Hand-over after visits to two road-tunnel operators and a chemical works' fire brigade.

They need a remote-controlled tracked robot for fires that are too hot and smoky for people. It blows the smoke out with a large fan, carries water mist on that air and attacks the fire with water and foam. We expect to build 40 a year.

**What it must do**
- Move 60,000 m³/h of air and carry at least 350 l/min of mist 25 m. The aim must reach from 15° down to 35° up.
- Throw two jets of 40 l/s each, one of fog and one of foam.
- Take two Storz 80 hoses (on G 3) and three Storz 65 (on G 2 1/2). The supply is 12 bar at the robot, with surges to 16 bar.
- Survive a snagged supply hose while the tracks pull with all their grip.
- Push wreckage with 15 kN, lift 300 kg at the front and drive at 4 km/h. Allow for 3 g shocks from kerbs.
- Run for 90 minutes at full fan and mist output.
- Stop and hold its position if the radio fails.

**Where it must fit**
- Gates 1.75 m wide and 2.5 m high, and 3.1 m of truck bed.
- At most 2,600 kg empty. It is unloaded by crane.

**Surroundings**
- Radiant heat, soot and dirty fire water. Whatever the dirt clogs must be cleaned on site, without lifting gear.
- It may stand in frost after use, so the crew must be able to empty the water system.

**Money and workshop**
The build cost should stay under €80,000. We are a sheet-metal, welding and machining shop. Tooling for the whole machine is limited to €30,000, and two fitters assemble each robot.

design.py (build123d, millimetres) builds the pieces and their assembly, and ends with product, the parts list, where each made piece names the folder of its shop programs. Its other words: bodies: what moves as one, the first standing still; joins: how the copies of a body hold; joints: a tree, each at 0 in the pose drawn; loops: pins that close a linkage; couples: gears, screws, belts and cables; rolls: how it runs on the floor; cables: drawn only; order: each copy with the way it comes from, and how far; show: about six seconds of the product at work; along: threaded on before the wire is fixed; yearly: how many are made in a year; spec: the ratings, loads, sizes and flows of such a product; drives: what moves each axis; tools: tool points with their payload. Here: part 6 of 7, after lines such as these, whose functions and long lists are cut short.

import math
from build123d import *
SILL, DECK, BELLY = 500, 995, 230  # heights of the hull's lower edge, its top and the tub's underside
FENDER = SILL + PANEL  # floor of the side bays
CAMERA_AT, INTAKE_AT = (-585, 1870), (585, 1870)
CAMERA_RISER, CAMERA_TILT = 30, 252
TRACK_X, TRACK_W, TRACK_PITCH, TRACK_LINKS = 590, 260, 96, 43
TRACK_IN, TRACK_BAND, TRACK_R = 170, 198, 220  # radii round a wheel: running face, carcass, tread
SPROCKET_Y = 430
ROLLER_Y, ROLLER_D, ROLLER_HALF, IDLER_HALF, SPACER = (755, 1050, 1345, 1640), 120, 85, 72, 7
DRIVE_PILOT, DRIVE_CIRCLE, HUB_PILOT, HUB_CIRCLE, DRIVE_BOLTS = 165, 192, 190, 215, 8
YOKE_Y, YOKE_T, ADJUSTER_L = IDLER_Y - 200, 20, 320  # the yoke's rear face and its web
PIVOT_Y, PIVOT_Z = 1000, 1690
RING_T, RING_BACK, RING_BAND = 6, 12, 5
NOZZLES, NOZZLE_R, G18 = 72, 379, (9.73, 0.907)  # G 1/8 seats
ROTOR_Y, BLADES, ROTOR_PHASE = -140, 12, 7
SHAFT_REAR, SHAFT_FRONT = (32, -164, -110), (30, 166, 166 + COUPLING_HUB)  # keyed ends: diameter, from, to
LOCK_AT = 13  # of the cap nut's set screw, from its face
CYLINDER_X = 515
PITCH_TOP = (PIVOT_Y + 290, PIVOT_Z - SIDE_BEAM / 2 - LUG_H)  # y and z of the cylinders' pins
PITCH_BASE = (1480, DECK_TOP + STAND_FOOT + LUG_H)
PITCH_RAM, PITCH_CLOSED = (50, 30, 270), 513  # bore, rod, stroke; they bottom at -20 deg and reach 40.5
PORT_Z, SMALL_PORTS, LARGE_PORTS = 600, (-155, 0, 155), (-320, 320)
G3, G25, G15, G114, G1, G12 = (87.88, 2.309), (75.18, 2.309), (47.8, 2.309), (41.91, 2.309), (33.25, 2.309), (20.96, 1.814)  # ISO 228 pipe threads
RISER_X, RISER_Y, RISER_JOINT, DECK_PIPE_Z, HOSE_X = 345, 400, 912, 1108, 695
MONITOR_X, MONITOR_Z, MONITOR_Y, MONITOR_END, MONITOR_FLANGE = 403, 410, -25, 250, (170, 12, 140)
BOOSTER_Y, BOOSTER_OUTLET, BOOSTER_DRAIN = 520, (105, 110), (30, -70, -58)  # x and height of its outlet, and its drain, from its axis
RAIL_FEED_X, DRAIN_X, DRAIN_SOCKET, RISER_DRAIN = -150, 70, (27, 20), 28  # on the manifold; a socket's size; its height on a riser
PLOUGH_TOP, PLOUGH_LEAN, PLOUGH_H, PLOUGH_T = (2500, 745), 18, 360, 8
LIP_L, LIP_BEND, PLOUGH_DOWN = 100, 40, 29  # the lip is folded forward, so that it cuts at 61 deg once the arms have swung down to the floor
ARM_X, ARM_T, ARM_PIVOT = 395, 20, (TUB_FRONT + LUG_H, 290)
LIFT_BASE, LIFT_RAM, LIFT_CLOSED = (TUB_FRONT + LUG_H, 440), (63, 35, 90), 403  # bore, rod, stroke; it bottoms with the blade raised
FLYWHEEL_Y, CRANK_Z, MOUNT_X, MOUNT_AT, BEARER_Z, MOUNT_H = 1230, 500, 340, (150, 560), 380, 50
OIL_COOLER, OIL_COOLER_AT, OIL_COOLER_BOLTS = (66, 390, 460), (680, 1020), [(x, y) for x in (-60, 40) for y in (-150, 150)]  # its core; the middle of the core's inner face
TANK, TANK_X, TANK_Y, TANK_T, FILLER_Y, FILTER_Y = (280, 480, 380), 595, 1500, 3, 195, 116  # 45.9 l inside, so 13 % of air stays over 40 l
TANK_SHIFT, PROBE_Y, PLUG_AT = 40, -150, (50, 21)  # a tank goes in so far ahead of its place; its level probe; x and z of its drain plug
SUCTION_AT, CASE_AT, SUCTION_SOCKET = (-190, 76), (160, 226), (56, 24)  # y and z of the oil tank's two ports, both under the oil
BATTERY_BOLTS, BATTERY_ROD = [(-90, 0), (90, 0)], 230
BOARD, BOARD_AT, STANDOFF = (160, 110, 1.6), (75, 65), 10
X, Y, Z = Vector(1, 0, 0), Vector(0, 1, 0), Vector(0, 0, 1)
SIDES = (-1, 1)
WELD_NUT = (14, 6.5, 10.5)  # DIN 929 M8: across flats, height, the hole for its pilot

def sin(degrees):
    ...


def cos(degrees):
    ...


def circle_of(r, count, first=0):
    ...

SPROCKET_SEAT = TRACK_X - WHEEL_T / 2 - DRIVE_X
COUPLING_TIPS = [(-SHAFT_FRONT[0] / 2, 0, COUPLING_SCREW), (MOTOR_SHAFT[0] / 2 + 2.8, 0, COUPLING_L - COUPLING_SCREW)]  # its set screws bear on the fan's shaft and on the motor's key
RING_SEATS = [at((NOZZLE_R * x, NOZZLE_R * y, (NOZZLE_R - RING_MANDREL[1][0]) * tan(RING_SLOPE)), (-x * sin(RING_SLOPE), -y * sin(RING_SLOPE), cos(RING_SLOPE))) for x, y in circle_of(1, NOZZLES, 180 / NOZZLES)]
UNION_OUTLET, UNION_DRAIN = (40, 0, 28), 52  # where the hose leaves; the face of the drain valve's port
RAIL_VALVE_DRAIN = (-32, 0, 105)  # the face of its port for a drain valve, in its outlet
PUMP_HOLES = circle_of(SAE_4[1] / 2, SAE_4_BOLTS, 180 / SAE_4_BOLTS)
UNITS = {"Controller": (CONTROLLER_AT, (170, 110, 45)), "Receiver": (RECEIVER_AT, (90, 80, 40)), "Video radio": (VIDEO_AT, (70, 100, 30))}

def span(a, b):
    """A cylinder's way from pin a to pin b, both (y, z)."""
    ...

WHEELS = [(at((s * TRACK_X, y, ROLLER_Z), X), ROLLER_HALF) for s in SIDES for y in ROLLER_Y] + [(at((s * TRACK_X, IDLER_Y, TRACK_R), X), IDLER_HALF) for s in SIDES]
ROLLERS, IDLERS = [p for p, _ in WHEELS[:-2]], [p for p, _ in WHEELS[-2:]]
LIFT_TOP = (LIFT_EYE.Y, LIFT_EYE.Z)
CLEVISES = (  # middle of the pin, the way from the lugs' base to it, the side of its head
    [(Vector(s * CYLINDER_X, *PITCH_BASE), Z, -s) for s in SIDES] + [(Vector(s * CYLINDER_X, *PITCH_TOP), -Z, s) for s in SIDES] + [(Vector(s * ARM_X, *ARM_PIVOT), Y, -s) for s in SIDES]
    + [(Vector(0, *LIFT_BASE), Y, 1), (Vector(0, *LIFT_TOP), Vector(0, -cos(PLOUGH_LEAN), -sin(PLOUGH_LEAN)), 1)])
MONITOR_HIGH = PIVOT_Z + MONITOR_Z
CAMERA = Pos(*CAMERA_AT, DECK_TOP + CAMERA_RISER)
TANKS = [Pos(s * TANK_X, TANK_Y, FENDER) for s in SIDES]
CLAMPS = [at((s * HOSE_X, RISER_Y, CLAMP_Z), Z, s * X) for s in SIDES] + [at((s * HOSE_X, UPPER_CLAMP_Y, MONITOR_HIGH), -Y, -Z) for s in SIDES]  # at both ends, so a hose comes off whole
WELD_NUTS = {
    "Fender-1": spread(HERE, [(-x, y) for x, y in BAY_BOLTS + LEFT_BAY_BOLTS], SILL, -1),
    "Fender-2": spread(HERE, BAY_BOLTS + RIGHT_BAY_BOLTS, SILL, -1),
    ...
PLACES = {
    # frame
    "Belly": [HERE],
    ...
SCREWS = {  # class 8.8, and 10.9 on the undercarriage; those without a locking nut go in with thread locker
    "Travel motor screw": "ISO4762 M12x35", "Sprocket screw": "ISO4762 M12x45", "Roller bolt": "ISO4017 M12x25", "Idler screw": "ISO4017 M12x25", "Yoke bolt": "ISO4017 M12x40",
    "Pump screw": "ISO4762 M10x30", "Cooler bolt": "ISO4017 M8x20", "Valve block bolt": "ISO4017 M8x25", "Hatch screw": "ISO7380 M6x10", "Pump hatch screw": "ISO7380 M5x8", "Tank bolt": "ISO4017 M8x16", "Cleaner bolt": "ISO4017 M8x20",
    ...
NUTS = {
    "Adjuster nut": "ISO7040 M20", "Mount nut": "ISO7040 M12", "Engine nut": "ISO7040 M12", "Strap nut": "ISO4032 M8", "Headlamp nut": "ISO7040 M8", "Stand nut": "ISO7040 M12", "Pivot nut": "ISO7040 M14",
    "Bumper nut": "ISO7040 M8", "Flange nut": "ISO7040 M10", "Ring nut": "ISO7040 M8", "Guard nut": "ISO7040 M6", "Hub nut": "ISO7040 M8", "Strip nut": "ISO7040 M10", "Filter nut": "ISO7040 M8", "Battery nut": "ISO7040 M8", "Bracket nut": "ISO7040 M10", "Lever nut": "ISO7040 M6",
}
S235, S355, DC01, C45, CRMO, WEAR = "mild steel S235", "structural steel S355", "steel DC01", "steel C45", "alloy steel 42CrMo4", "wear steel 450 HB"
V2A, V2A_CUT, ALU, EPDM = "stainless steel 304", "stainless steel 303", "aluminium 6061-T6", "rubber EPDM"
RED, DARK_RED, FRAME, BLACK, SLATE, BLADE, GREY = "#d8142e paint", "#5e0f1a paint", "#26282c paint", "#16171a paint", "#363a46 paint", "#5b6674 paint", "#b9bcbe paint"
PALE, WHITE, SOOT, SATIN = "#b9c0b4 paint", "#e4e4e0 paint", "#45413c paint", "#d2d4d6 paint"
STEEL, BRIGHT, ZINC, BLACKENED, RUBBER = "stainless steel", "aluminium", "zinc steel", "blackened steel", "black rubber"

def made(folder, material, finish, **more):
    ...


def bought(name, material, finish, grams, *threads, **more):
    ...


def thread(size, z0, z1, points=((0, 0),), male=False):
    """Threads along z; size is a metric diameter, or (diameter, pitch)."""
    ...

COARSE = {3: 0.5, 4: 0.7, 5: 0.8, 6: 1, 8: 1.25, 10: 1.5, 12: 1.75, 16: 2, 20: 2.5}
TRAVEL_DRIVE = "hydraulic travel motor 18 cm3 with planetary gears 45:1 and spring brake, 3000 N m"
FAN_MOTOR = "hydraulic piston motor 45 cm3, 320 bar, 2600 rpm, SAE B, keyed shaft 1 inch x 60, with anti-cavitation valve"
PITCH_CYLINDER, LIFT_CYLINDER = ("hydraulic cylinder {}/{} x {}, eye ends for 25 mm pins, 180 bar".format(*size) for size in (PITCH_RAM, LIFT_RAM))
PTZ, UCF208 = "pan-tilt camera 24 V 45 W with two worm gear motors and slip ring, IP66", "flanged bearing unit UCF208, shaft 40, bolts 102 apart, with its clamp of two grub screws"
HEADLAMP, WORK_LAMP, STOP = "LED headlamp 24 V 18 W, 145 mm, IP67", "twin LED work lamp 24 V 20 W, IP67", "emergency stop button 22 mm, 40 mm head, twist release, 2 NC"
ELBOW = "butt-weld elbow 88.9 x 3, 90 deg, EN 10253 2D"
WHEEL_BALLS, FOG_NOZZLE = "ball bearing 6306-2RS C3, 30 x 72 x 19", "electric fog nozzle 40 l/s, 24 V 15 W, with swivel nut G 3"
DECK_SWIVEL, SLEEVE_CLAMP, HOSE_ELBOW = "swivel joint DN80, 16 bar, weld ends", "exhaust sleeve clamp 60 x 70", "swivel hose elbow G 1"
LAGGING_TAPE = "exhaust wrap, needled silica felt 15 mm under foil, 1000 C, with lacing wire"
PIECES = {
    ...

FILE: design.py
    "Front panel": made("front_panel", S235, SLATE),
    "Engine bearer": made("engine_bearer", S235, FRAME),
    "Track beam": made("track_beam", S355, FRAME),
    "Beam side": made("beam_side", S355, FRAME),
    "Drive plate": made("drive_plate", S355, FRAME),
    "Drive rib": made("drive_rib", S355, FRAME),
    "Drive tie": made("drive_tie", S355, FRAME),
    "Drive web": made("drive_web", S355, FRAME),
    "Eye nut": made("eye_nut", S355, RED),
    "Bulkhead": made("bulkhead", S355, FRAME),
    "Lug": made("lug", S355, FRAME),
    "Latch keeper": made("latch_keeper", S235, BLACK),
    "Tow eye": made("tow_eye", S355, FRAME),
    "Lashing eye": made("lashing_eye", S355, FRAME),
    "Air baffle": made("air_baffle", S235, FRAME),
    "Pin": made("pin", CRMO, ZINC),
    "Sprocket": made("sprocket", WEAR, BLACK),
    "Roller": made("roller", C45, BLACK),
    "Roller axle": made("roller_axle", C45, BLACKENED),
    "Idler hub": made("idler_hub", S355, BLACK),
    "Idler disc": made("idler_disc", S355, BLACK),
    "Idler axle": made("idler_axle", C45, BLACKENED),
    "Spacer": made("spacer", V2A, STEEL),
    "Slide block": made("slide_block", WEAR, BLACKENED),
    "Yoke leg": made("yoke_leg", S355, FRAME),
    "Yoke web": made("yoke_web", S355, FRAME),
    "Tank shell": made("tank_shell", V2A, STEEL),
    "Oil tank shell": made("oil_tank_shell", V2A, STEEL),
    "Case nipple": made("ring_nipple", V2A, STEEL),
    "Tank side": made("tank_side", V2A, STEEL),
    "Tank lid": made("tank_lid", V2A, STEEL),
    "Filler neck": made("filler_neck", V2A, STEEL),
    "Intake cone": made("intake_cone", V2A, STEEL),
    "Silencer shell": made("silencer_shell", V2A, STEEL),
    "Silencer end": made("silencer_end", V2A, STEEL),
    "Baffle": made("baffle", V2A, STEEL),
    "Outlet stub": made("outlet_stub", V2A, STEEL),
    "Tail pipe": made("tail_pipe", V2A, SOOT),
    "Exhaust elbow": made("exhaust_elbow", V2A, STEEL),
    "Downpipe": made("downpipe", V2A, STEEL),
    "Silencer strap": made("silencer_strap", V2A, STEEL),
    "Battery tray": made("battery_tray", S235, ZINC),
    "Battery strap": made("battery_strap", S235, ZINC),
    "Control box": made("control_box", S235, GREY),
    "Box end": made("box_end", S235, GREY),
    "Gland plate": made("gland_plate", S235, GREY),
    "Mounting plate": made("mounting_plate", S235, GREY),
    "Driver board": made("driver_board", "FR4", "green plastic"),
    "Lid gasket": made("lid_gasket", "foam", RUBBER),
    "Box lid": made("box_lid", S235, GREY),
    "Coupler panel": made("coupler_panel", S235, BLACK),
    "Lever panel": made("lever_panel", S235, BLACK),
    "Manifold": made("manifold", V2A, DARK_RED),
    "Manifold end": made("manifold_end", V2A, DARK_RED),
    "Manifold shim": made("manifold_shim", V2A, STEEL),
    "Nipple 65": made("nipple_65", V2A, STEEL),
    "Nipple 80": made("nipple_80", V2A, STEEL),
    "Mist nipple": made("mist_nipple", V2A, STEEL),
    "Relief nipple": made("mist_nipple", V2A, STEEL),
    "Rail nipple": made("ring_nipple", V2A, STEEL),
    "Riser stub": made("riser_stub", V2A, STEEL),
    "Riser": made("riser", V2A, STEEL),
    "Riser flange": made("riser_flange", V2A, STEEL),
    "Riser bracket": made("riser_bracket", S355, FRAME),
    "Riser gasket": made("riser_gasket", EPDM, RUBBER),
    "Deck flange": made("deck_flange", V2A, STEEL),
    "Deck pipe": made("deck_pipe", V2A, STEEL),
    "Hose tail": made("hose_tail", V2A, STEEL),
    "Left rail": made("left_rail", V2A, STEEL),
    "Right rail": made("right_rail", V2A, STEEL),
    "Front rail": made("front_rail", V2A, STEEL),
    "Rail post": made("rail_post", V2A, STEEL),
    "Front post": made("front_post", V2A, STEEL),
    "Nozzle socket": made("nozzle_socket", V2A, STEEL, threads=thread(G18, 0, 16)),
    "Rail nozzle": made("mist_nozzle", V2A_CUT, STEEL, threads=thread(G18, -7, -1.5, male=True)),
    "Plug socket": made("nozzle_socket", V2A, STEEL, threads=thread(G18, 0, 16)),
    "Rail plug": bought("screw plug G 1/8", "stainless steel 316", STEEL, 12, thread(G18, 0, -8, male=True)),
    "Hood frame": made("hood_frame", DC01, RED),
    "Hood foot": made("hood_foot", S235, RED),
    "Rear hood": made("rear_hood", DC01, RED),
    "Hood grip": made("hood_grip", S235, RED),
    "Vent frame": made("vent_frame", DC01, RED),
    "Vent plate": made("vent_plate", V2A, STEEL),
    "Centre deck": made("centre_deck", DC01, RED),
    "Front cover": made("front_cover", DC01, RED),
    "Bonnet": made("bonnet", V2A, STEEL),
    "Bonnet back": made("bonnet_back", V2A, STEEL),
    "Grille": made("grille", V2A, STEEL),
    "Grille wing": made("grille_wing", V2A, STEEL),
    "Side panel": made("side_panel", DC01, RED),
    "Cooler panel": made("cooler_panel", DC01, RED),
    "Bumper": made("bumper", DC01, RED),
    "Port surround": made("port_surround", S235, BLACK),
    "Stand foot": made("stand_foot", S355, SLATE),
    "Stand plate": made("stand_plate", S355, SLATE),
    "Stand gusset": made("stand_gusset", S355, SLATE),
    "Barrel": made("barrel", S235, RED, inside=SLATE),
    "Bell mouth": made("bell_mouth", DC01, RED),
    "Rim bead": made("rim_bead", S235, RED),
    "Barrel flange": made("barrel_flange", S235, RED),
    "Drum": made("drum", S235, SLATE),
    "Drum ring": made("drum_ring", S355, SLATE),
    "Motor plate": made("motor_plate", S355, SLATE),
    "Guide vane": made("guide_vane", S235, SLATE),
    "Side beam": made("side_beam", S355, RED),
    "Beam cap": made("beam_cap", S235, RED),
    "Lamp cap": made("lamp_cap", S235, RED),
    "Trunnion": made("trunnion", S355, BLACKENED),
    "Monitor stay": made("monitor_stay", S235, RED),
    "Monitor pipe": made("monitor_pipe", V2A, RED),
    "Monitor nipple": made("nipple_80", V2A, STEEL),
    "Feed pipe": made("feed_pipe", V2A, RED),
    "Feed flange": made("feed_flange", V2A, RED),
    "Flange gasket": made("flange_gasket", EPDM, RUBBER),
    "Hose swivel": made("hose_swivel", ALU, BRIGHT),
    "Hose swivel rotor": made("hose_swivel_rotor", V2A, STEEL),
    "Thrust ring": made("thrust_ring", "PTFE", "white plastic", flexible=True),
    "Swivel keeper": made("swivel_keeper", V2A, STEEL),

    "Cone": made("cone", DC01, RED),
    "Cone flange": made("cone_flange", S235, RED),
    "Ring back": made("ring_back", V2A, SATIN),
    "Ring face": made("ring_face", V2A, SATIN, threads=[{"male": False, "d": G18[0], "pitch": G18[1], "from": p.position, "to": (p * Pos(0, 0, -RING_T)).position} for p in RING_SEATS]),
    "Ring band": made("ring_band", V2A, SATIN),
    "Ring skid": made("ring_skid", V2A, SATIN),
    "Ring nipple": made("ring_nipple", V2A, STEEL),
    "Mist nozzle": made("mist_nozzle", V2A_CUT, STEEL, threads=thread(G18, -7, -1.5, male=True)),
    "Guard mesh": made("guard_mesh", V2A, STEEL),
    "Guard ring": made("guard_ring", V2A, STEEL),
    "Bearing sleeve": made("bearing_sleeve", C45, BLACKENED),
    "Bearing cap": made("bearing_cap", ALU, BRIGHT),
    "Fan shaft": made("fan_shaft", "stainless steel 420", STEEL, threads=thread(20, SHAFT_REAR[1] - 27, SHAFT_REAR[1] - 5, male=True)),
    "Motor adapter": made("motor_adapter", ALU, BRIGHT),
    "Hub boss": made("hub_boss", V2A, STEEL),
    "Hub half": made("hub_half", ALU, BRIGHT),
    "Fan blade": made("fan_blade", "aluminium A356", PALE),
    "Cap nut": made("cap_nut", "brass C360", "brass", threads=thread(20, 0, 30) + [{"male": False, "d": 6, "pitch": 1, "from": [32, 0, LOCK_AT], "to": [10, 0, LOCK_AT]}]),
    "Plough plate": made("plough_plate", S355, BLADE),
    "Plough rib": made("plough_rib", S355, BLADE),
    "Backbone": made("backbone", S355, BLADE),
    "Plough arm": made("plough_arm", S355, BLADE),
    "Arm bush": made("arm_bush", "phosphor bronze", "bronze"),
    "Wear strip": made("wear_strip", WEAR, SLATE),
    "Tank hatch": made("tank_hatch", DC01, RED),
    "Pump hatch": made("pump_hatch", DC01, RED),
    "Track": bought("rubber track 260 x 96 x 43, steel cords and cores, flame resistant", "rubber", RUBBER, 92000),
    "Travel motor": bought(TRAVEL_DRIVE, "steel", BLACK, 21000, thread(12, 0, 19, circle_of(DRIVE_CIRCLE / 2, DRIVE_BOLTS, 22.5))),
    "Travel hub": bought(TRAVEL_DRIVE, "steel", BLACK, 24000, thread(12, SPROCKET_SEAT, SPROCKET_SEAT - 22, circle_of(HUB_CIRCLE / 2, DRIVE_BOLTS))),
    "Wheel bearing inner ring": bought(WHEEL_BALLS, "bearing steel 100Cr6", "bright steel", 110),
    "Wheel bearing outer ring": bought(WHEEL_BALLS, "bearing steel 100Cr6", "bright steel", 240),
    "Wheel seal": bought("rotary shaft seal 40 x 72 x 7, type AS with dust lip, nbr", "rubber NBR", RUBBER, 20),
    "Wheel shim": bought("shim ring DIN 988, 30 x 42 x 2", "steel", STEEL, 11),
    "Idler washer": bought("large washer ISO 7093 M12, 13 x 37 x 3", "steel", ZINC, 22),
    "Eye bolt": bought("swivelling eye bolt M16, grade 10, rated 1.5 t in any direction", "steel", ZINC, 300, thread(16, 0, -24, male=True)),
    "Exhaust bellows": bought("exhaust bellows 60 x 110 with clamp end", V2A, STEEL, 600),
    "Exhaust clamp": bought(SLEEVE_CLAMP, V2A, STEEL, 320),
    "Tail clamp": bought(SLEEVE_CLAMP, V2A, STEEL, 320),
    "Downpipe lagging": bought(LAGGING_TAPE, "silica felt", SATIN, 600),
    "Elbow lagging": bought(LAGGING_TAPE, "silica felt", SATIN, 190),
    "Track adjuster": bought("track adjuster with grease cylinder and recoil spring preloaded to 25 kN", "steel", BLACK, 12000, thread(20, 0, -40, male=True), thread(12, ADJUSTER_L, ADJUSTER_L - 23, [(-28, 0), (28, 0)])),
    "Engine mount": bought("captive engine mount 90 x 50 M12, steel bell with stops every way", "steel and rubber NR", ZINC, 950, thread(12, 0, -24, male=True), thread(12, MOUNT_H, MOUNT_H + 32, male=True)),
    "Engine": bought("diesel engine, 4 cylinders, 2.9 l, 77 kW at 2300 rpm, 24 V starter and 55 A alternator", "cast iron", "#4a5560 paint", 270000, [{"male": False, "d": 10, "pitch": 1.5, "from": [x, 0, z], "to": [x, 22, z]} for x, z in PUMP_HOLES]),
    "Pump stack": bought("hydraulic pump stack: 2 x 25 cm3 closed loop, 50 cm3 closed-loop fan pump, 22 cm3 gear pump, 24 V coils", "cast iron", BLACK, 86000),
    "Cooler": bought("water cooler with fan shroud, 65 kW", "aluminium", BLACK, 26000),
    "Oil cooler": bought("air-blast oil cooler 0.5 kW/K with cold bypass, thermostat and guarded fan 24 V 300 W, IP68", "aluminium", BLACK, 19000, thread(8, 0, 14, OIL_COOLER_BOLTS)),
    "Valve block": bought("proportional valve block, 5 sections with load-holding valves, 24 V 1 A coils", "steel", "#23408e paint", 32000),
    "Filler cap": bought("filler cap with breather G 1 1/2", "aluminium", BLACK, 220, thread(G15, -20, 0)),
    "Tank filter": bought("tank-top filter 160 l/min with bypass and dip pipe", "aluminium", BRIGHT, 1500),
    "Tank socket": bought("weld socket G 1/2", V2A, STEEL, 36, thread(G12, 0, DRAIN_SOCKET[1])),
    "Level probe": bought("capacitive level and temperature probe G 1/2 x 370, 24 V 1 W", V2A, STEEL, 260, thread(G12, 0, -14, male=True)),
    "Tank plug": bought("screw plug G 1/2 with magnet and seal", V2A, STEEL, 60, thread(G12, 0, -12, male=True)),
    "Suction socket": bought("weld socket G 1 1/2", V2A, STEEL, 125, thread(G15, 0, SUCTION_SOCKET[1])),
    "Suction strainer": bought("suction strainer 0.25 mm with bypass, male G 1 1/2, for hose DN40", "steel", ZINC, 700, thread(G15, 0, -20, male=True)),
    "Case elbow": bought(HOSE_ELBOW, "stainless steel 316", STEEL, 620, thread(G1, -20, 0)),
    "Air cleaner": bought("engine air cleaner, 6 m3/min", "PA6-GF30", "black plastic", 2600),
    "Rain cap": bought("air intake pre-cleaner with rain cap and band clamp, 80 mm", "steel", "#33363c paint", 1100),
    "Battery": bought("AGM starter battery 12 V 70 Ah, L3", "PP", "black plastic", 20500),
    "Battery bolt": {"bought": f"ROD M8x{BATTERY_ROD}"},
    "Cable gland": bought("cable gland M20 x 1.5, IP68", "brass", "nickel", 38, thread((20, 1.5), 0, -9, male=True)),
    "Breather": bought("membrane breather M16 x 1.5, IP68", "brass", "nickel", 14, thread((16, 1.5), 0, -10, male=True)),
    "Breather nut": bought("panel nut M16 x 1.5", "brass", "nickel", 11, thread((16, 1.5), 0, 6)),
    "Controller": bought("mobile controller 24 V 6 W, CAN, IP67", "aluminium", BLACK, 900),
    "Receiver": bought("radio control receiver 433 MHz, 24 V 3 W, CAN, with two stop relays", "PA6-GF30", "#e0a410 plastic", 350),
    "Video radio": bought("video transmitter COFDM, 24 V 10 W", "aluminium", BRIGHT, 300),
    "Lid nut": bought("CLINCH M4", "steel", "zinc steel", 0.6),
    "Vent nut": bought("CLINCH M4", "steel", "zinc steel", 0.6),
    "Bonnet nut": bought("CLINCH M5", "steel", "zinc steel", 0.7),
    "Hood nut": bought("CLINCH M5", "steel", "zinc steel", 0.7),
    "Pump hatch nut": bought("CLINCH M5", "steel", "zinc steel", 0.7),
    "Hose grommet": bought("oval rubber grommet for a slot 60 x 170", "rubber EPDM", RUBBER, 13),
    "Ram grommet": bought("oval rubber grommet for a slot 50 x 90", "rubber EPDM", RUBBER, 7.5),
    "Grommet": bought("rubber grommet 15 x 20 x 2", "rubber EPDM", RUBBER, 1.8),
    "Lock screw": bought("ISO4026 M6x20", "steel", "blackened steel", 4),
    "Standoff": bought("hexagon standoff M3 x 10, male and female", "brass", "nickel", 2, thread(3, 0, -4, male=True), thread(3, STANDOFF, STANDOFF - 7)),
    "Oil coupler": bought("hydraulic quick coupler ISO 16028, bulkhead M22", "steel", ZINC, 420, thread((22, 1.5), 0, -22, male=True)),
    "Battery isolator": bought("battery master switch 24 V 250 A with key, M22 bush", "PA6-GF30", "black plastic", 130, thread((22, 1.5), 0, 20, male=True)),
    "Main fuse": bought("fuse holder with a MEGA fuse 250 A and MIDI fuses 30 A and 20 A, 32 V", "PA6-GF30", "black plastic", 160),
    "Gland nut": bought("panel nut M20 x 1.5", "brass", "nickel", 14, thread((20, 1.5), 0, 6)),
    "Wall union": bought("weld-in bulkhead union 30S, DIN 2353, 400 bar", "steel", RED, 480),
    "Drain union": bought("weld-in bulkhead union 12L, DIN 2353", "steel", RED, 90),
    "Coupler nut": bought("panel nut M22 x 1.5", "steel", ZINC, 14, thread((22, 1.5), 0, 6)),
    "Lever valve": bought("pilot valve with three hand levers", "steel", BLACK, 2400),
    "Stop button": bought(STOP, "PA6", "red plastic", 56, thread((22, 1.5), 0, -13, male=True)),
    "Stop button nut": bought("panel nut M22 x 1.5", "steel", ZINC, 14, thread((22, 1.5), 0, 6)),
    "Camera damper": bought("shock mount for a vehicle camera", "aluminium", SLATE, 900),
    "Camera base": bought(PTZ, "aluminium", WHITE, 1800),
    "Camera yoke": bought(PTZ, "aluminium", WHITE, 2200),
    "Camera head": bought(PTZ, "aluminium", WHITE, 2500),
    "Camera window": bought(PTZ, "glass", "#23262b plastic", 15),
    "Camera lamp": bought(PTZ, "glass", "#8d9094 plastic", 12),
    "Headlamp": bought(HEADLAMP, "aluminium", BLACK, 750, thread(8, 0, -16, male=True)),
    "Headlamp glass": bought(HEADLAMP, "PC", "#dfe3d8 plastic", 60),
    "Storz 65": bought("Storz 65 coupling with check flap, female G 2 1/2", "aluminium", BRIGHT, 650, thread(G25, -22, 0)),
    "Storz 80": bought("Storz 80 coupling with check flap, female G 3", "aluminium", BRIGHT, 850, thread(G3, -22, 0)),
    "Strainer": bought("Y-strainer with motor valve G 1 1/2, 24 V 10 W", "stainless steel 316", STEEL, 3200, thread(G15, -20, 0)),
    "Rail valve": bought("Y-strainer 0.5 mm with motor valve G 1, 24 V 10 W, with drain port G 1/2 in its outlet", "stainless steel 316", STEEL, 1600, thread(G1, -20, 0),
                         [{"male": False, "d": G12[0], "pitch": G12[1], "from": list(RAIL_VALVE_DRAIN), "to": [RAIL_VALVE_DRAIN[0] + 13, *RAIL_VALVE_DRAIN[1:]]}]),
    "Reducing valve": bought("pressure reducing valve G 1 1/4, inlet 40 bar, set to 20 bar, with relief", "stainless steel 316", STEEL, 4200, thread(G114, -20, 0)),
    "Relief valve": bought("relief valve G 1 1/2, set to 16 bar", "stainless steel 316", STEEL, 2900, thread(G15, -20, 0)),
    "Bleed socket": bought("weld socket G 1/2", V2A, STEEL, 36, thread(G12, 0, DRAIN_SOCKET[1])),
    "Bleed valve": bought("solenoid valve G 1/2, open without current, 25 bar, 24 V 8 W", "brass", "brass", 420, thread(G12, 0, -12, male=True)),
    "Rail union": bought("compression tee 16S, DIN 2353, with cutting ring, hose end and drain port G 1/2", "stainless steel 316", STEEL, 270, thread(G12, UNION_DRAIN, UNION_DRAIN - 13)),
    "Drain socket": bought("weld socket G 1/2", V2A, STEEL, 36, thread(G12, 0, DRAIN_SOCKET[1])),
    "Drain valve": bought("automatic drain valve G 1/2, 40 bar, opens under 0.3 bar", "brass", "brass", 70, thread(G12, 0, -12, male=True)),
    "Booster pump": bought("booster pump 400 l/min, 10 bar rise, with hydraulic motor", "stainless steel 316", STEEL, 38000,
                           thread(G114, PORT_Z - FENDER + BOOSTER_OUTLET[1], PORT_Z - FENDER + BOOSTER_OUTLET[1] - 24, [(BOOSTER_OUTLET[0], 0)], male=True),
                           [{"male": False, "d": G12[0], "pitch": G12[1], **{end: list(Vector(BOOSTER_DRAIN) + Vector(0, y, PORT_Z - FENDER)) for end, y in (("from", 0), ("to", 16))}}]),
    "Riser elbow": bought(ELBOW, V2A, STEEL, 900),
    "Deck elbow": bought(ELBOW, V2A, STEEL, 900),
    "Monitor elbow": bought(ELBOW, V2A, RED, 900),
    "Hose elbow": bought(ELBOW, V2A, STEEL, 900),
    "Pipe collar": bought("slit rubber collar for 88.9 pipe, 112 x 52", EPDM, RUBBER, 220),
    "Deck swivel": bought(DECK_SWIVEL, V2A, STEEL, 3800),
    "Deck swivel rotor": bought(DECK_SWIVEL, V2A, STEEL, 900),
    "Swivel seal": bought("O-ring 82 x 3.5, EPDM 70", EPDM, RUBBER, 3),
    "Clamp stub": bought("heavy-wall clamp stub for pipe 88.9 x 3, flange 106, 20 bar", V2A, STEEL, 220),
    "Clamp gasket": bought("clamp gasket DIN 32676, flange 106, EPDM", EPDM, RUBBER, 11),
    "Hose end": bought("water hose 80 x 100, 20 bar, EPDM with steel helix, in a heat sleeve", EPDM, "#c9cbcd paint", 260),
    "Hose ferrule": bought("crimp ferrule with lip, for hose 80 x 100", V2A, STEEL, 760),
    "Monitor valve": bought("butterfly valve DN80, 16 bar, weld ends, with spring-return actuator 24 V 20 W", V2A, STEEL, 4800),
    "Weld nut": bought("hexagon weld nut DIN 929 M8", "steel", FRAME, 6, thread(8, -0.8, WELD_NUT[1])),
    "Pin circlip": bought("shaft circlip DIN 471 25 x 1.2, groove 23.9 x 1.3", "spring steel", "blackened spring steel", 1.838, flexible=True),
    "Filter stud": bought("weld stud M8 x 20", V2A, STEEL, 8, thread(8, 2, 20, male=True)),
    "Bumper stud": bought("weld stud M8 x 20", "steel", RED, 8, thread(8, 2, 20, male=True)),
    "Antenna": bought("low-profile vehicle antenna, M16 stud, IP67", "PA6-GF30", "black plastic", 60, thread((16, 1.5), 0, -12, male=True)),
    "Antenna nut": bought("panel nut M16 x 1.5", "brass", "nickel", 11, thread((16, 1.5), 0, 6)),
    "Pipe clamp": bought("jaw of a heavy-duty hinged clamp for flange 106, 20 bar, with wire-locked wing nut", V2A, STEEL, 190),
    "Hood latch": bought("flush lever latch, snap-in", "PA6-GF30", "black plastic", 45),
    "Reflector": bought("reflector 156 x 52, self-adhesive", "acrylic", "white plastic", 30),
    "Pivot housing": bought(UCF208, "cast iron", SLATE, 1280),
    "Pivot outer ring": bought(UCF208, "bearing steel 100Cr6 with rubber seals", "bright steel", 341),
    "Pivot inner ring": bought(UCF208, "bearing steel 100Cr6", "bright steel", 279),
    "Pitch cylinder": bought(PITCH_CYLINDER, "steel", SLATE, 4504),
    "Pitch rod": bought(PITCH_CYLINDER, "steel, hard chromed", "chrome", 3261),
    "Lift cylinder": bought(LIFT_CYLINDER, "steel", SLATE, 4000),
    "Lift rod": bought(LIFT_CYLINDER, "steel, hard chromed", "chrome", 3500),
    "Foam tube": bought("air-foam branch 40 l/s, female G 3", "aluminium", BLACK, 2600, thread(G3, -22, 0)),
    "Fog nozzle": bought(FOG_NOZZLE, "aluminium", SLATE, 5900),
    "Fog nozzle nut": bought(FOG_NOZZLE, "aluminium", SLATE, 300, thread(G3, -22, -1)),
    "Ring stud": bought("weld stud M8 x 20", V2A, STEEL, 8, thread(8, 2, 20, male=True)),
    "Drain plug": bought("screw plug G 1/8", "stainless steel 316", STEEL, 12, thread(G18, 0, -8, male=True)),
    "Feed elbow": bought(HOSE_ELBOW, "stainless steel 316", STEEL, 620, thread(G1, -20, 0)),
    "Work lamp": bought(WORK_LAMP, "aluminium", BLACK, 280, thread(8, 0, -10, male=True)),
    "Work lamp lens": bought(WORK_LAMP, "PC", "#e2e39a plastic", 3),
    "Inclinometer": bought("inclinometer 24 V, CAN, IP69K", "aluminium", BLACK, 110),
    "Fan bearing inner ring": bought("ball bearing 6208-2RS, 40 x 80 x 18", "bearing steel 100Cr6", "bright steel", 130),
    "Fan bearing outer ring": bought("ball bearing 6208-2RS, 40 x 80 x 18", "bearing steel 100Cr6", "bright steel", 240),
    "Shaft seal": bought("rotary shaft seal 40 x 62 x 7, type A, nbr", "rubber NBR", RUBBER, 18),
    "Hub key": bought("parallel key DIN6885 A 10 x 8 x 45, steel C45", C45, "bright steel", 27),
    "Coupling key": bought("parallel key DIN6885 A 8 x 7 x 40, steel C45", C45, "bright steel", 17),
    "Coupling": bought("jaw coupling size 38, 325 N m, 114 long, bores 30 and 1 inch with keyways", "steel", BLACKENED, 2500,
                       [{"male": False, "d": 8, "pitch": COARSE[8], "from": [x, y, z], "to": [math.copysign(33, x), y, z]} for x, y, z in COUPLING_TIPS]),
    "Coupling screw": bought("ISO4026 M8x16", "steel", "blackened steel", 5),
    "Fan motor": bought(FAN_MOTOR, "cast iron", BLACK, 14000),
    "Fan motor shaft": bought(FAN_MOTOR, "steel", "bright steel", 540),
    **{name: {"bought": size} for name, size in (SCREWS | NUTS).items()},
}


def every(*names):
    return [f"{name}-{k + 1}" for name in names for k in range(len(PLACES[name]))]


def some(name, *numbers):
    return [f"{name}-{k}" for k in numbers]


def share(k, of, *names):
    """The k-th of so many equal shares of each piece's copies."""
    return [copy for name in names for copy in every(name)[k * len(PLACES[name]) // of:(k + 1) * len(PLACES[name]) // of]]


def pairs(a, b, how="weld"):
    """Joins each copy of a to the copy of b that its share belongs to."""
    a, b = (every(n) if isinstance(n, str) else n for n in (a, b))
    a, b = (a, b) if len(a) >= len(b) else (b, a)
    return [[copy, b[k * len(b) // len(a)], how] for k, copy in enumerate(a)]


def all_pairs(a, b, how="weld"):
    return [[p, q, how] for p in every(a) for q in every(b)]


def place_of(copy):
    name, _, k = copy.rpartition("-")
    return PLACES[name][int(k) - 1]


def spot(place, x=0, y=0, z=0):
    return (place * Pos(x, y, z)).position


def own_way(copy, axis):
    """The way of one of a copy's own axes."""
    return Vector([round(v, 6) + 0 for v in spot(place_of(copy), *axis) - spot(place_of(copy))])


def side_of(copy):
    name, _, k = copy.rpartition("-")
    return 1 if 2 * int(k) > len(PLACES[name]) else -1


def put(what, way=None, travel=60):
    """Steps for a piece's copies; each comes along its own z, or from way: a vector, -1 for its own -z, or "out" and "in" across the robot."""
    steps = {}
    for copy in every(what) if isinstance(what, str) else what:
        place = place_of(copy)
        side = side_of(copy) * X
        own = (place * Pos(Z)).position - place.position
        come = own if way is None else way if isinstance(way, Vector) else {-1: -own, "out": side, "in": -side}[way]
        steps.setdefault(tuple(round(v, 6) + 0 for v in come.normalized()), []).append(copy)
    return [{"put": names, "from": list(come), "travel": travel} for come, names in steps.items()]


WAYS_OUT = {  # from the end of their thread to the open, for fasteners in close quarters; s is the side, p the place
    "Travel motor screw": lambda s, p: [] if p.Y < SPROCKET_Y else [[0, -300, 0]] if p.Z > TRACK_R + 60 else [[0, 30, -80 * (p.Z > TRACK_R)], [-s * 300, 0, 0]],
    "Bumper nut": lambda s, p: [[0, 45, 0], [s * 350, 0, 0]],
    "Foot screw": lambda s, p: [[-s * 62, 0, 0], [0, 0, 400]],
    "Adjuster nut": lambda s, p: [[0, 0, -300]],
    "Pin": lambda s, p: [[0, 0, 60], [0, 900, 0]] if DECK < p.Z < PITCH_TOP[1] - 1 else [],
    "Pin circlip": lambda s, p: [[0, 0, -250]] if p.Z > PITCH_TOP[1] - 1 else [],
    "Mount nut": lambda s, p: [[-s * 150, 0, 0], [0, 0, 900]],
    "Stand nut": lambda s, p: [[0, 40, 0], [s * 300, 0, 0]] if p.Y < PIVOT_Y else [],
    "Tank bolt": lambda s, p: [[0, 0, 400], [0, 45 if p.Y < TANK_Y else -5, 0], [s * 400, 0, 0]],
    "Cleaner bolt": lambda s, p: [[0, 0, 20], [0, -95, 0], [400, 0, 0]],
    "Oil cooler bolt": lambda s, p: [[400, 0, 0]],
    "Bracket nut": lambda s, p: [[0, math.copysign(40, p.Y - RISER_Y), 0], [0, 0, 400]],
    "Manifold bolt": lambda s, p: [[s * 60, 0, 0], [0, 0, 400]],
    "Riser bolt": lambda s, p: [[0, 0, -70 if abs(p.X) > RISER_X else -25], [0, -330, 0], [0, 0, 400]],
    "Fan motor bolt": lambda s, p: [[0, 0, math.copysign(60, p.Z - PIVOT_Z)], [0, 400, 0]],
    "Camera screw": lambda s, p: [[0, math.copysign(100, p.Y - CAMERA_AT[1]), 0], [0, 0, 400]],
}


def screw(*names):
    return [step for name in names for step in by_way_out(every(name), int(SCREWS[name].split("x")[1]) + 2 if name in SCREWS else 30)]


def by_way_out(copies, travel):
    steps = []
    for step in singly(copies, travel=travel):
        copy = step["put"][0]
        name = copy.rpartition("-")[0]
        on = WAYS_OUT[name](side_of(copy), place_of(copy).position) if name in WAYS_OUT else []
        steps.append({"put": [copy], "path": [[travel * v for v in step["from"]], *on]} if on else step)
    return steps


def singly(what, way=None, travel=60):
    return [step for copy in (every(what) if isinstance(what, str) else what) for step in put([copy], way, travel)]


def around(what, path):
    """Steps for copies that come round a corner; the path is worked out from a copy's side and its place."""
    return [{"put": [copy], "path": path(side_of(copy), place_of(copy).position)} for copy in every(what)]


def first(*names):
    return [{"put": list(names)}]


def group(name, steps, way=None, travel=0, **how):
    """Built aside, and then put in if a way is given."""
    return [{"group": name, "steps": steps}] + ([{"put": ["@" + name], "from": list(way), "travel": travel}] if way is not None else [{"put": ["@" + name], **how}] if how else [])


HAND = ("left", "right")
WHEEL_NAMES = [f"{hand} roller {k + 1}" for hand in HAND for k in range(len(ROLLER_Y))] + [f"{hand} idler" for hand in HAND]
WHEEL_SHELLS, WHEEL_AXLES = every("Roller", "Idler hub"), every("Roller axle", "Idler axle")
NAMES = list(PLACES)
HOSE_PARTS = ("Clamp stub", "Clamp gasket", "Pipe clamp", "Hose tail", "Hose end", "Hose ferrule")
DUCT = NAMES[NAMES.index("Barrel"):NAMES.index("Bearing sleeve")] + ["Pivot inner ring", "Bearing sleeve", "Fan bearing outer ring", "Bearing cap", "Shaft seal", "Cap screw", "Motor adapter", "Adapter screw", "Fan motor", "Fan motor bolt"]
SPINNING = ["Fan shaft", "Fan bearing inner ring", "Hub key", "Coupling key", "Coupling", "Coupling screw", "Fan motor shaft", "Hub boss", "Hub half", "Fan blade", "Hub bolt", "Hub nut", "Boss screw", "Cap nut", "Lock screw"]


def clevis(*numbers):
    return [copy for k in numbers for copy in share(k - 1, len(CLEVISES), "Lug", "Pin", "Pin circlip")]


BODIES = {
    "frame": ["Belly-1"],
    **{f"{hand} sprocket": share(k, 2, "Travel hub", "Sprocket", "Sprocket screw") for k, hand in enumerate(HAND)},
    **{name: [WHEEL_SHELLS[k]] + share(k, len(WHEELS), "Wheel bearing outer ring", "Wheel seal") + (some("Idler disc", k - len(ROLLERS) + 1) if "idler" in name else []) for k, name in enumerate(WHEEL_NAMES)},
    "duct": every(*DUCT) + clevis(3, 4),
    **{f"{hand} deck elbow": share(k, 2, "Deck swivel rotor") + some("Deck elbow", 2 * k + 2) + share(k, 4, *HOSE_PARTS) for k, hand in enumerate(HAND)},
    **{f"{hand} hose elbow": share(k, 2, "Hose swivel rotor", "Swivel seal", "Hose elbow") + share(k + 2, 4, *HOSE_PARTS) for k, hand in enumerate(HAND)},
    "rotor": every(*SPINNING),
    **{f"{hand} pitch {part}": some(f"Pitch {part}", k + 1) for k, hand in enumerate(HAND) for part in ("cylinder", "rod")},
    "blade": every("Plough plate", "Backbone", "Plough rib", "Plough arm", "Arm bush", "Wear strip", "Strip bolt", "Strip nut") + clevis(8),
    "lift cylinder": ["Lift cylinder-1"],
    "lift rod": ["Lift rod-1"],
    "camera yoke": ["Camera yoke-1"],
    "camera head": every("Camera head", "Camera window", "Camera lamp"),
}


def hinge(name, on, moves, point, axis=X, **more):
    return {"name": name, "type": "hinge", "on": on, "moves": moves, "at": list(point), "axis": list(axis), **more}


def ram(name, x, base, top, closed, stroke, swing):
    run = span(base, top)
    return [hinge(f"{name} swing", "frame", f"{name} cylinder", (x, *base), range=swing),
            {"name": f"{name} stroke", "type": "slide", "on": f"{name} cylinder", "moves": f"{name} rod", "at": [x, *top], "axis": list(run.normalized()), "range": [closed - run.length, closed + stroke - run.length]}]


PITCH, SWIVELS = (-20, 40), {"deck": 0.85, "hose": -1.1}  # a swivel's angle is taken as an even share of the pitch


def pitched(angle):
    return {"pitch": angle} | {f"{hand} {end} swivel": ratio * angle for hand in HAND for end, ratio in SWIVELS.items()}


JOINTS = [
    *[hinge(f"{hand} track", "frame", f"{hand} sprocket", (s * TRACK_X, SPROCKET_Y, TRACK_R)) for s, hand in zip(SIDES, HAND)],
    # An idler's slide blocks also run in the beam's fork, for tension and against its recoil spring, which yields only to a stone in the track; it stands as tensioned
    *[hinge(name, "frame", name, place.position) for name, (place, _) in zip(WHEEL_NAMES, WHEELS)],
    hinge("pitch", "frame", "duct", (0, PIVOT_Y, PIVOT_Z), range=list(PITCH)),  # the cylinders' strokes end here, so no lever or command can go further
    # A monitor's stiff hose turns both its swivels as the duct pitches, and so keeps a bend radius of 315 or more; a swivel's seal drags some 15 N m, and an elbow's weight asks 4
    *[hinge(f"{hand} deck swivel", "frame", f"{hand} deck elbow", (s * HOSE_X, RISER_Y, DECK_PIPE_Z), range=[SWIVELS["deck"] * a for a in PITCH], holds_by=[f"Deck swivel-{k + 1}", f"Deck swivel rotor-{k + 1}"])
      for k, (s, hand) in enumerate(zip(SIDES, HAND))],
    *[hinge(f"{hand} hose swivel", "duct", f"{hand} hose elbow", (s * HOSE_X, PIVOT_Y + MONITOR_Y, MONITOR_HIGH), holds_by=[f"Hose swivel-{k + 1}", f"Swivel seal-{k + 1}"]) for k, (s, hand) in enumerate(zip(SIDES, HAND))],
    hinge("fan", "duct", "rotor", (0, PIVOT_Y + ROTOR_Y, PIVOT_Z), Y),
    *[j for s, hand in zip(SIDES, HAND) for j in ram(f"{hand} pitch", s * CYLINDER_X, PITCH_BASE, PITCH_TOP, PITCH_CLOSED, PITCH_RAM[2], [-7, 10])],
    hinge("blade", "frame", "blade", (0, *ARM_PIVOT), range=[-36, 0]),  # raised, its cylinder has bottomed
    *ram("lift", 0, LIFT_BASE, LIFT_TOP, LIFT_CLOSED, LIFT_RAM[2], [-35, 1]),
    hinge("camera pan", "frame", "camera yoke", CAMERA.position, Z, range=[-180, 180]),
    hinge("camera tilt", "camera yoke", "camera head", CAMERA.position + Z * CAMERA_TILT, range=[-40, 90]),
]
LOOPS = [{"between": [f"{hand} pitch rod", "duct"], "at": [s * CYLINDER_X, *PITCH_TOP], "axis": [1, 0, 0]} for s, hand in zip(SIDES, HAND)] + [{"between": ["lift rod", "blade"], "at": [0, *LIFT_TOP], "axis": [1, 0, 0]}]
COUPLES = [{"follows": name, "drive": f"{name.split()[0]} track", "between": [wheel, f"Sprocket-{HAND.index(name.split()[0]) + 1}"], "belt": f"Track-{HAND.index(name.split()[0]) + 1}"}
           for name, wheel in zip(WHEEL_NAMES, every("Roller", "Idler disc"))]

NUT_PLATES = dict(zip(every("Weld nut"), [plate for plate, places in WELD_NUTS.items() for _ in places]))
TANK_SHELLS = every("Tank shell", "Oil tank shell")

# Welds are MAG on steel and TIG on stainless, with 309L wire where the two meet; studs and nuts are welded by their own guns. The weldments are painted or passivated afterwards.
JOINS = [
    *all_pairs("Wall", "Belly"), *all_pairs("Cross beam", "Wall"), *[[beam, side, "weld"] for beam in every("Cross beam") for side in some("Beam side", 2, 3)], *pairs("Nose beam", "Belly"), *all_pairs("Nose beam", "Wall"), *pairs("Fender", "Wall"), *all_pairs("Rear shelf", "Wall"), *all_pairs("Front shelf", "Wall"),
    *pairs("Rib", "Wall"), *pairs("Rib", "Fender"), *pairs("Deck side", "Wall"), *pairs("Rib", "Deck side"), *all_pairs("Rear panel", "Fender"), *all_pairs("Rear panel", "Wall"), *pairs("Rear panel", "Rear shelf"), *all_pairs("Front panel", "Fender"), *pairs("Engine bearer", "Wall"),
    *pairs("Beam side", "Track beam"), *pairs("Drive plate", some("Beam side", 2, 3)), *pairs("Bulkhead", "Track beam"), *[[plate, side, "weld"] for k in (0, 1) for plate in share(k, 2, "Bulkhead") for side in share(k, 2, "Beam side")], *pairs("Yoke leg", "Yoke web"), *pairs("Idler disc", "Idler hub"),
    *pairs("Lug", every("Stand foot", "Side beam") + ["Belly-1"] * 3 + ["Backbone-1"]), *[[nut, plate, "weld"] for nut, plate in NUT_PLATES.items()], *pairs("Latch keeper", "Rear panel"),
    *pairs("Tow eye", "Belly"), *pairs("Lashing eye", some("Beam side", 1, 4)), *all_pairs("Air baffle", "Wall"), *pairs("Air baffle", "Front shelf"),
    *[j for name in ("Drive rib", "Drive tie", "Drive web") for j in pairs(name, "Drive plate")], *pairs("Drive tie", "Wall"), *pairs("Drive tie", "Belly"), *pairs("Drive web", "Drive rib"), *pairs("Drive web", "Belly"),
    *pairs("Eye nut", "Deck side"), *pairs("Eye nut", "Wall"),
    *pairs("Wheel bearing outer ring", WHEEL_SHELLS, "press"), *pairs("Wheel seal", WHEEL_SHELLS, "press"),
    *pairs("Tank lid", TANK_SHELLS), *pairs("Tank side", TANK_SHELLS), *pairs("Tank socket", "Tank lid"), *pairs(every("Suction socket", "Case nipple"), "Oil tank shell"),
    *pairs("Tank side", "Tank lid"), *pairs("Filler neck", "Tank lid"), *pairs("Filter stud", "Tank lid"), ["Rain cap-1", "Air cleaner-1", "clamp"],
    *pairs("Silencer end", "Silencer shell"), *pairs("Baffle", "Silencer shell"), ["Outlet stub-1", "Silencer end-1", "weld"], *pairs(every("Outlet stub", "Tail pipe"), "Tail clamp", "clamp"), ["Exhaust elbow-1", "Silencer end-2", "weld"], *pairs("Silencer strap", "Silencer shell"),
    *pairs("Exhaust bellows", "Downpipe"), *pairs("Exhaust bellows", "Engine", "clamp"), *pairs(every("Downpipe", "Exhaust elbow"), "Exhaust clamp", "clamp"),
    *pairs("Lid nut", "Control box", "press"), *pairs("Vent nut", "Vent frame", "press"), *pairs(every("Bonnet nut", "Pump hatch nut"), "Centre deck", "press"), *pairs("Box end", "Control box"), *pairs("Gland plate", "Control box"), *pairs("Mounting plate", "Control box"),
    *[j for name in ("Manifold end", "Nipple 65", "Nipple 80", "Mist nipple", "Relief nipple", "Rail nipple", "Bleed socket", "Riser stub") for j in pairs(name, "Manifold")], *pairs("Drain socket", every("Manifold", "Riser")),
    *pairs("Riser elbow", "Riser stub"), *pairs("Monitor valve", "Riser elbow"), *pairs("Riser", "Monitor valve"), *pairs("Riser flange", "Riser"), *pairs("Deck flange", "Deck pipe"), *pairs("Pipe collar", "Deck pipe", "press"),
    *pairs(some("Deck elbow", 1, 3), "Deck pipe"), *pairs(some("Deck elbow", 1, 3), "Deck swivel"), *pairs(some("Deck elbow", 2, 4), "Deck swivel rotor"), *pairs(some("Deck elbow", 2, 4) + every("Hose elbow"), every("Clamp stub")[::2]),
    *pairs("Hose tail", every("Clamp stub")[1::2]), *[[jaw, stub, "clamp"] for k in range(len(CLAMPS)) for jaw in share(k, len(CLAMPS), "Pipe clamp") for stub in share(k, len(CLAMPS), "Clamp stub")], *pairs("Hose ferrule", "Hose tail", "crimp"), *pairs("Hose ferrule", "Hose end", "crimp"),
    *pairs("Rail post", every("Left rail", "Right rail")), *pairs(every("Left rail", "Right rail", "Front post"), "Front rail"),
    *pairs("Rail union", every("Left rail", "Right rail"), "crimp"),  # its nut closes the cutting ring into the tube, all round
    *pairs(every("Nozzle socket")[:-2], every("Left rail", "Right rail")), *pairs(every("Nozzle socket")[-2:], "Front rail"), *pairs("Plug socket", "Front rail"),
    *pairs("Hood foot", "Hood frame"), *pairs("Hood nut", "Hood frame", "press"), *pairs("Bumper stud", "Bumper"),
    *pairs("Hood grip", "Rear hood"), *pairs("Vent frame", "Rear hood"), *pairs("Hood latch", "Rear hood", "snap"), *pairs("Bonnet back", "Bonnet"), *pairs("Grille", "Bonnet"), *pairs("Grille wing", "Grille"), *pairs("Reflector", "Bumper", "glue"),
    *pairs("Stand plate", "Stand foot"), *pairs("Stand gusset", "Stand plate"), *pairs("Stand gusset", "Stand foot"),
    *pairs("Pivot inner ring", "Trunnion", "clamp"),  # two grub screws of the inner ring bite on the trunnion
    *[j for name in ("Wall union", "Drain union", "Bell mouth", "Barrel flange", "Guide vane", "Side beam", "Monitor stay") for j in pairs(name, "Barrel")], *pairs("Rim bead", "Bell mouth"), *pairs("Guide vane", "Drum"), *pairs("Drum ring", "Drum"),
    *[j for name in ("Beam cap", "Lamp cap", "Trunnion") for j in pairs(name, "Side beam")], *pairs("Side beam", "Barrel flange"),
    *[j for name in ("Monitor stay", "Monitor nipple", "Monitor elbow") for j in pairs(name, "Monitor pipe")], *pairs("Feed pipe", "Monitor elbow"), *pairs("Feed flange", "Feed pipe"), *pairs("Hose swivel rotor", "Hose elbow"),
    *pairs("Cone flange", "Cone"), *pairs("Ring face", "Ring back"), *pairs("Ring band", "Ring back"), *pairs("Ring band", "Ring face"), *pairs("Ring skid", "Ring face"), *pairs("Ring stud", "Ring back"), *pairs("Ring nipple", "Ring band"),
    *pairs("Guard ring", "Guard mesh"), *pairs("Fan bearing inner ring", "Fan shaft", "press"), *pairs("Shaft seal", "Bearing cap", "press"),
    *pairs("Backbone", "Plough plate"), *pairs("Plough rib", "Plough plate"), *pairs("Plough rib", "Backbone"), *pairs("Plough arm", "Plough plate"), *pairs("Plough arm", "Backbone"), *pairs("Arm bush", "Plough arm", "press"),
]


def wheel_steps(k):
    """The bearings go into the wheel and onto the axle, one from each side; an idler gets its slide blocks too."""
    rings = lambda e: [{"put": [f"Wheel bearing {ring} ring-{2 * k + e}" for ring in ("inner", "outer")], "from": [2 * e - 3, 0, 0], "travel": 70}]
    idler = lambda name, way=None, travel=30: put(share(k - len(ROLLERS), len(IDLERS), name), way, travel) if k >= len(ROLLERS) else []
    ends = put(share(k, len(WHEELS), "Wheel seal"), travel=50) + put(share(k, len(WHEELS), "Spacer"), travel=50) + put(share(k, len(WHEELS), "Wheel shim"), travel=50) + idler("Slide block") + idler("Idler washer") + idler("Idler screw")
    return first(WHEEL_SHELLS[k]) + idler("Idler disc", X, 100) + rings(1) + put([WHEEL_AXLES[k]], X, 220) + rings(2) + ends


def lugs(way, *numbers):
    return put([copy for k in numbers for copy in share(k - 1, len(CLEVISES), "Lug")], way, 100)


def pinned(*numbers):
    return by_way_out(some("Pin", *numbers), 70) + by_way_out(some("Pin circlip", *numbers), 10)


def with_nuts(name, way, travel):
    """Steps for plates that get their weld nuts on the bench."""
    nuts = lambda plate: put([nut for nut, on in NUT_PLATES.items() if on == plate], travel=10)
    return [step for plate in every(name) for step in group(plate.lower().replace("-", " "), first(plate) + nuts(plate), way or side_of(plate) * X, travel)]


def sided(steps):
    return [step for k, s in enumerate(SIDES) for step in steps(k + 1, s, HAND[k])]


def crimped(k):
    """The ferrule goes onto a tail before this is welded; then the hose goes between the two, and the ferrule is pressed shut."""
    tail = f"Hose tail-{k}"
    return group(f"hose tail {k}", first(tail) + put(some("Hose ferrule", k), -1, 90), spot(place_of(tail), z=1) - spot(place_of(tail)), 60) + put(some("Hose end", k), travel=70)


def tank_steps(k):
    """The right tank, for oil, has two ports more."""
    own = lambda name, way=None, travel=60: put(share(k - 1, len(TANKS), name), way, travel)
    ports = put("Suction socket") + put("Case nipple") + put("Suction strainer", travel=260) + put("Case elbow") if k == len(TANKS) else []
    return first(TANK_SHELLS[k - 1]) + own("Tank lid", Z, 400) + own("Tank side", X) + own("Filler neck") + own("Filter stud") + own("Tank socket") + ports + own("Tank plug") + own("Level probe", travel=400)


def hose_end(k):
    """The k-th end of the monitors' hoses, with its gasket and the two jaws of its clamp."""
    stub, jaws = f"Clamp stub-{2 * k}", [step for jaw in share(k - 1, len(CLAMPS), "Pipe clamp") for step in put([jaw], own_way(jaw, Y), 80)]
    return put(some("Clamp gasket", k)) + group(f"hose end {k}", first(stub) + crimped(k), own_way(stub, Z), 60) + jaws


def swivel_steps(k):
    """All welding is done before the seal and the thrust ring go on."""
    rings = [{"put": some(name, k), "in_place": "opened"} for name in ("Swivel seal", "Thrust ring")]
    halves = [step for half in share(k - 1, 2, "Swivel keeper") for step in put([half], own_way(half, Y), 100)]
    return first(f"Hose swivel rotor-{k}") + put(some("Hose elbow", k)) + put(some("Clamp stub", 2 * k + 3), -Y) + rings + put(some("Hose swivel", k), -1) + halves


def in_place(how, *names):
    return [{"put": [copy], "in_place": how} for copy in every(*names)]


BLADE_BACK = Vector(0, -cos(PLOUGH_LEAN), -sin(PLOUGH_LEAN))
LIP_WAY = Vector(0, sin(PLOUGH_LEAN + LIP_BEND), -cos(PLOUGH_LEAN + LIP_BEND))
FRAME_STEPS = [
    *first("Belly-1"), *put("Tow eye", Vector(0, -1, -1)), *put("Nose beam", Z, 200), *lugs(Y, 5, 6, 7), *put("Cross beam", Z, 400), *put("Wall", Z, 400), *put("Engine bearer", "in", 100), *with_nuts("Rear shelf", Z, 600), *with_nuts("Front shelf", Z, 600), *put("Air baffle", Z, 600),
    *sided(lambda k, s, hand: group(f"{hand} beam", first(f"Track beam-{k}") + put(share(k - 1, 2, "Bulkhead"), -Z) + put(share(k - 1, 2, "Beam side"), -Z, 220) + put(some("Drive plate", k), "in") + put(share(k - 1, 2, "Lashing eye"), "out"), s * X, 300)),
    *put("Drive tie", -Y, 400), *put("Drive web", "in", 100), *put("Drive rib", -Z),
    *with_nuts("Fender", None, 100), *put("Rib", "out", 400), *with_nuts("Deck side", Z, 60), *put("Eye nut"), *put("Rear panel", Z, 400), *put("Front panel", Z, 400), *put("Latch keeper", Z, 100),
]
TRACK_STEPS = [
    *sided(lambda k, s, hand: [{"put": [f"Travel motor-{k}", f"Travel hub-{k}"], "from": [s, 0, 0], "travel": 200}]), *sorted(screw("Travel motor screw"), key=lambda step: "path" not in step), *put("Sprocket", travel=200), *screw("Sprocket screw"),
    *sided(lambda k, s, hand: group(f"{hand} yoke", first(f"Yoke web-{k}") + put(share(k - 1, 2, "Yoke leg"), Y) + put(some("Track adjuster", k), -Y) + put(share(k - 1, 2, "Yoke bolt"), travel=42), Y, 700)), *screw("Adjuster nut"),
    *[step for k, name in enumerate(WHEEL_NAMES) for step in group(name, wheel_steps(k), Y if "idler" in name else -Z, 300)], *screw("Roller bolt"),
    *in_place("wound", "Track"),  # endless: levered on from the side with the idler let back, then tensioned
]

POWER_STEPS = [
    *put("Engine mount"), *screw("Mount nut"), *group("power pack", first("Engine-1") + put("Pump stack", -Y) + screw("Pump screw"), Z, 900), *screw("Engine nut"), *around("Cooler", lambda s, p: [[0, 100, 0], [0, 0, 600]]), *screw("Cooler bolt"),
    *group("downpipe", first("Downpipe-1") + put("Exhaust bellows", Y) + put("Exhaust clamp", -Y), path=[[0, -42, 0], [0, 0, 700]]), *in_place("wound", "Downpipe lagging"),
    *group("manifold", first("Manifold-1") + put("Manifold end") + put("Nipple 65") + put("Nipple 80") + put("Mist nipple") + put("Relief nipple") + put("Rail nipple") + put("Riser stub") + put("Riser elbow", Y) + put("Monitor valve") + put("Riser")
           + put("Riser flange") + put("Drain socket", travel=30) + put("Bleed socket", travel=30) + put(some("Drain valve", 1, 2, 3), travel=20) + put("Bleed valve", travel=20) + put("Relief valve", travel=30)
           + put("Strainer", travel=30) + put("Rail valve", travel=30) + put(some("Drain valve", 7), travel=20), path=[[0, 90, 0], [0, 0, 600]]),
    *put("Manifold shim", Z, 400), *screw("Manifold bolt"), *around("Riser bracket", lambda s, p: [[0, 0, -10], [0, -250, 0], [0, 0, 400]]), *screw("Bracket bolt", "Bracket nut"),
    *group("booster", first("Booster pump-1") + put(some("Drain valve", 4), travel=20) + put("Reducing valve"), Z, 600), *screw("Booster bolt"),
    *group("silencer", first("Silencer shell-1") + put("Baffle", "out", 200) + put("Silencer end", "out") + put("Outlet stub", travel=120) + put("Tail clamp") + put("Tail pipe") + put("Exhaust elbow", X, 130) + put(some("Silencer strap", 1, 3), -Y) + put(some("Silencer strap", 2, 4), Y) + screw("Strap bolt", "Strap nut"), -Y, 700),
    *screw("Silencer screw"), *in_place("wound", "Elbow lagging"),
    *put("Coupler panel", Z, 400), *put("Lever panel", Z, 400), *screw("Recess bolt"), *put("Oil coupler", travel=30), *put("Battery isolator", -1, 50), *screw("Coupler nut"), *put("Lever valve"), *screw("Lever screw", "Lever nut"),
    *put("Valve block", X, 300), *screw("Valve block bolt"),
    *group("control box", first("Control box-1") + put("Lid nut", travel=10) + put("Mounting plate", travel=140) + put("Box end") + put("Breather") + put("Breather nut", travel=12) + put("Gland plate", -1) + put("Cable gland") + singly("Gland nut", travel=12) + [s for name in UNITS for s in put(name, travel=140)] + screw("Unit screw") + put("Standoff") + put("Driver board", travel=140) + screw("Board screw"), -X, 400),
    *screw("Box screw"), *put("Lid gasket"), *put("Box lid"), *screw("Lid screw"),
]
BAY_STEPS = [
    *sided(lambda k, s, hand: group(f"{hand} tank", tank_steps(k), path=[[0, TANK_SHIFT, 0], [s * 600, 0, 0]])),
    *screw("Tank bolt"), *put("Tank filter", Z, 480), *screw("Filter nut"), *put("Filler cap"), *put("Tank hatch"), *screw("Hatch screw"), *put("Air cleaner", X, 300), *screw("Cleaner bolt"), *put("Oil cooler", X, 300), *screw("Oil cooler bolt"),
    *put("Battery tray", -X, 320), *around("Battery bolt", lambda s, p: [[0, 0, 65], [-320, 0, 0]])[::-1], *around("Battery", lambda s, p: [[0, 0, 45], [-320, 0, 0]]),
    *group("battery strap", first("Battery strap-1") + put("Main fuse") + screw("Fuse screw"), path=[[0, 0, 30], [-320, 0, 0]]), *around("Battery nut", lambda s, p: [[0, 0, 60], [-320, 0, 0]]),
    *put("Stop button"), *around("Stop button nut", lambda s, p: [[0, 0, -45], [s * 200, 0, 0]]),
]
ROTOR_STEPS = [*first("Hub boss-1"), *put(["Hub half-2"], -Y), *put("Fan blade", -Y), *put(["Hub half-1"], -Y), *screw("Hub bolt", "Hub nut", "Boss screw")]
SPINDLE_STEPS = [
    *first("Bearing sleeve-1"), {"put": ["Fan bearing inner ring-1", "Fan bearing outer ring-1"], "from": [0, -1, 0], "travel": 40}, *put("Fan shaft", Y, 400), {"put": ["Fan bearing inner ring-2", "Fan bearing outer ring-2"], "from": [0, 1, 0], "travel": 100},
    *put("Bearing cap", travel=150), *put("Shaft seal", travel=150), *screw("Cap screw"), *put("Hub key"), *put("Coupling key"), *put("Coupling"), *put(some("Coupling screw", 1), travel=20),
]
FAN_STEPS = [
    *first("Drum-1"), *put("Drum ring"), *put("Guide vane"), *put("Barrel", Y, 600), *put("Barrel flange"), *put("Wall union"), *put("Drain union"), *put("Bell mouth"), *put("Rim bead", Y, 800),
    *sided(lambda k, s, hand: group(f"{hand} side beam", first(f"Side beam-{k}") + put(some("Trunnion", k), travel=120) + put(some("Beam cap", k)) + lugs(-Z, k + 2), s * X, 100)), *put("Lamp cap"),
    *put(some("Monitor stay", 1, 2), Vector(-MONITOR_X, 0, MONITOR_Z)), *put(some("Monitor stay", 3, 4), Vector(MONITOR_X, 0, MONITOR_Z)),
    *sided(lambda k, s, hand: group(f"{hand} monitor pipe", first(f"Monitor pipe-{k}") + put(some("Monitor nipple", k)) + put(some("Monitor elbow", k), -Y) + put(some("Feed pipe", k)) + put(some("Feed flange", k)), Vector(s * MONITOR_X, 0, MONITOR_Z).normalized(), 100)),
    *put("Motor plate", travel=300), *screw("Plate screw"), *group("spindle", SPINDLE_STEPS, Y, 600), *put("Motor adapter", travel=300), *screw("Adapter screw"), {"put": ["Fan motor-1", "Fan motor shaft-1"], "from": [0, 1, 0], "travel": 200}, *screw("Fan motor bolt"),
    {"put": some("Coupling screw", 2), "path": [list(own_way("Coupling screw-2", Z) * 75), [0, 400, 0]]},
    *group("rotor", ROTOR_STEPS, -Y, 400), *put("Cap nut"), *put("Lock screw", travel=25),
    *group("cone", first("Cone-1") + put("Cone flange"), Y, 300), *screw("Cone screw"),
    *group("nozzle ring", first("Ring back-1") + put("Ring stud") + put("Ring face") + put("Ring band") + put("Ring skid") + put("Ring nipple") + put("Mist nozzle", travel=12) + put("Drain plug", travel=12) + put("Feed elbow"), Y, 100), *screw("Ring nut"),
    *group("guard", first("Guard mesh-1") + put("Guard ring"), -Y, 60), *screw("Guard bolt", "Guard nut"), *put("Flange gasket"),
    *sided(lambda k, s, hand: group(f"{hand} hose elbow", swivel_steps(k), s * X, 60)), *screw("Flange bolt"), *singly("Flange nut", travel=15),
    *put("Foam tube"), {"put": every("Fog nozzle", "Fog nozzle nut"), "from": [0, 1, 0], "travel": 60}, *sided(lambda k, s, hand: [{"put": [f"Work lamp-{k}", *share(k - 1, 2, "Work lamp lens")], "from": [0, 1, 0], "travel": 30}]), *put("Inclinometer"), *screw("Inclinometer screw"),
    *sided(lambda k, s, hand: [{"put": [f"Pivot housing-{k}", f"Pivot outer ring-{k}", f"Pivot inner ring-{k}"], "from": [s, 0, 0], "travel": 60}]),
]
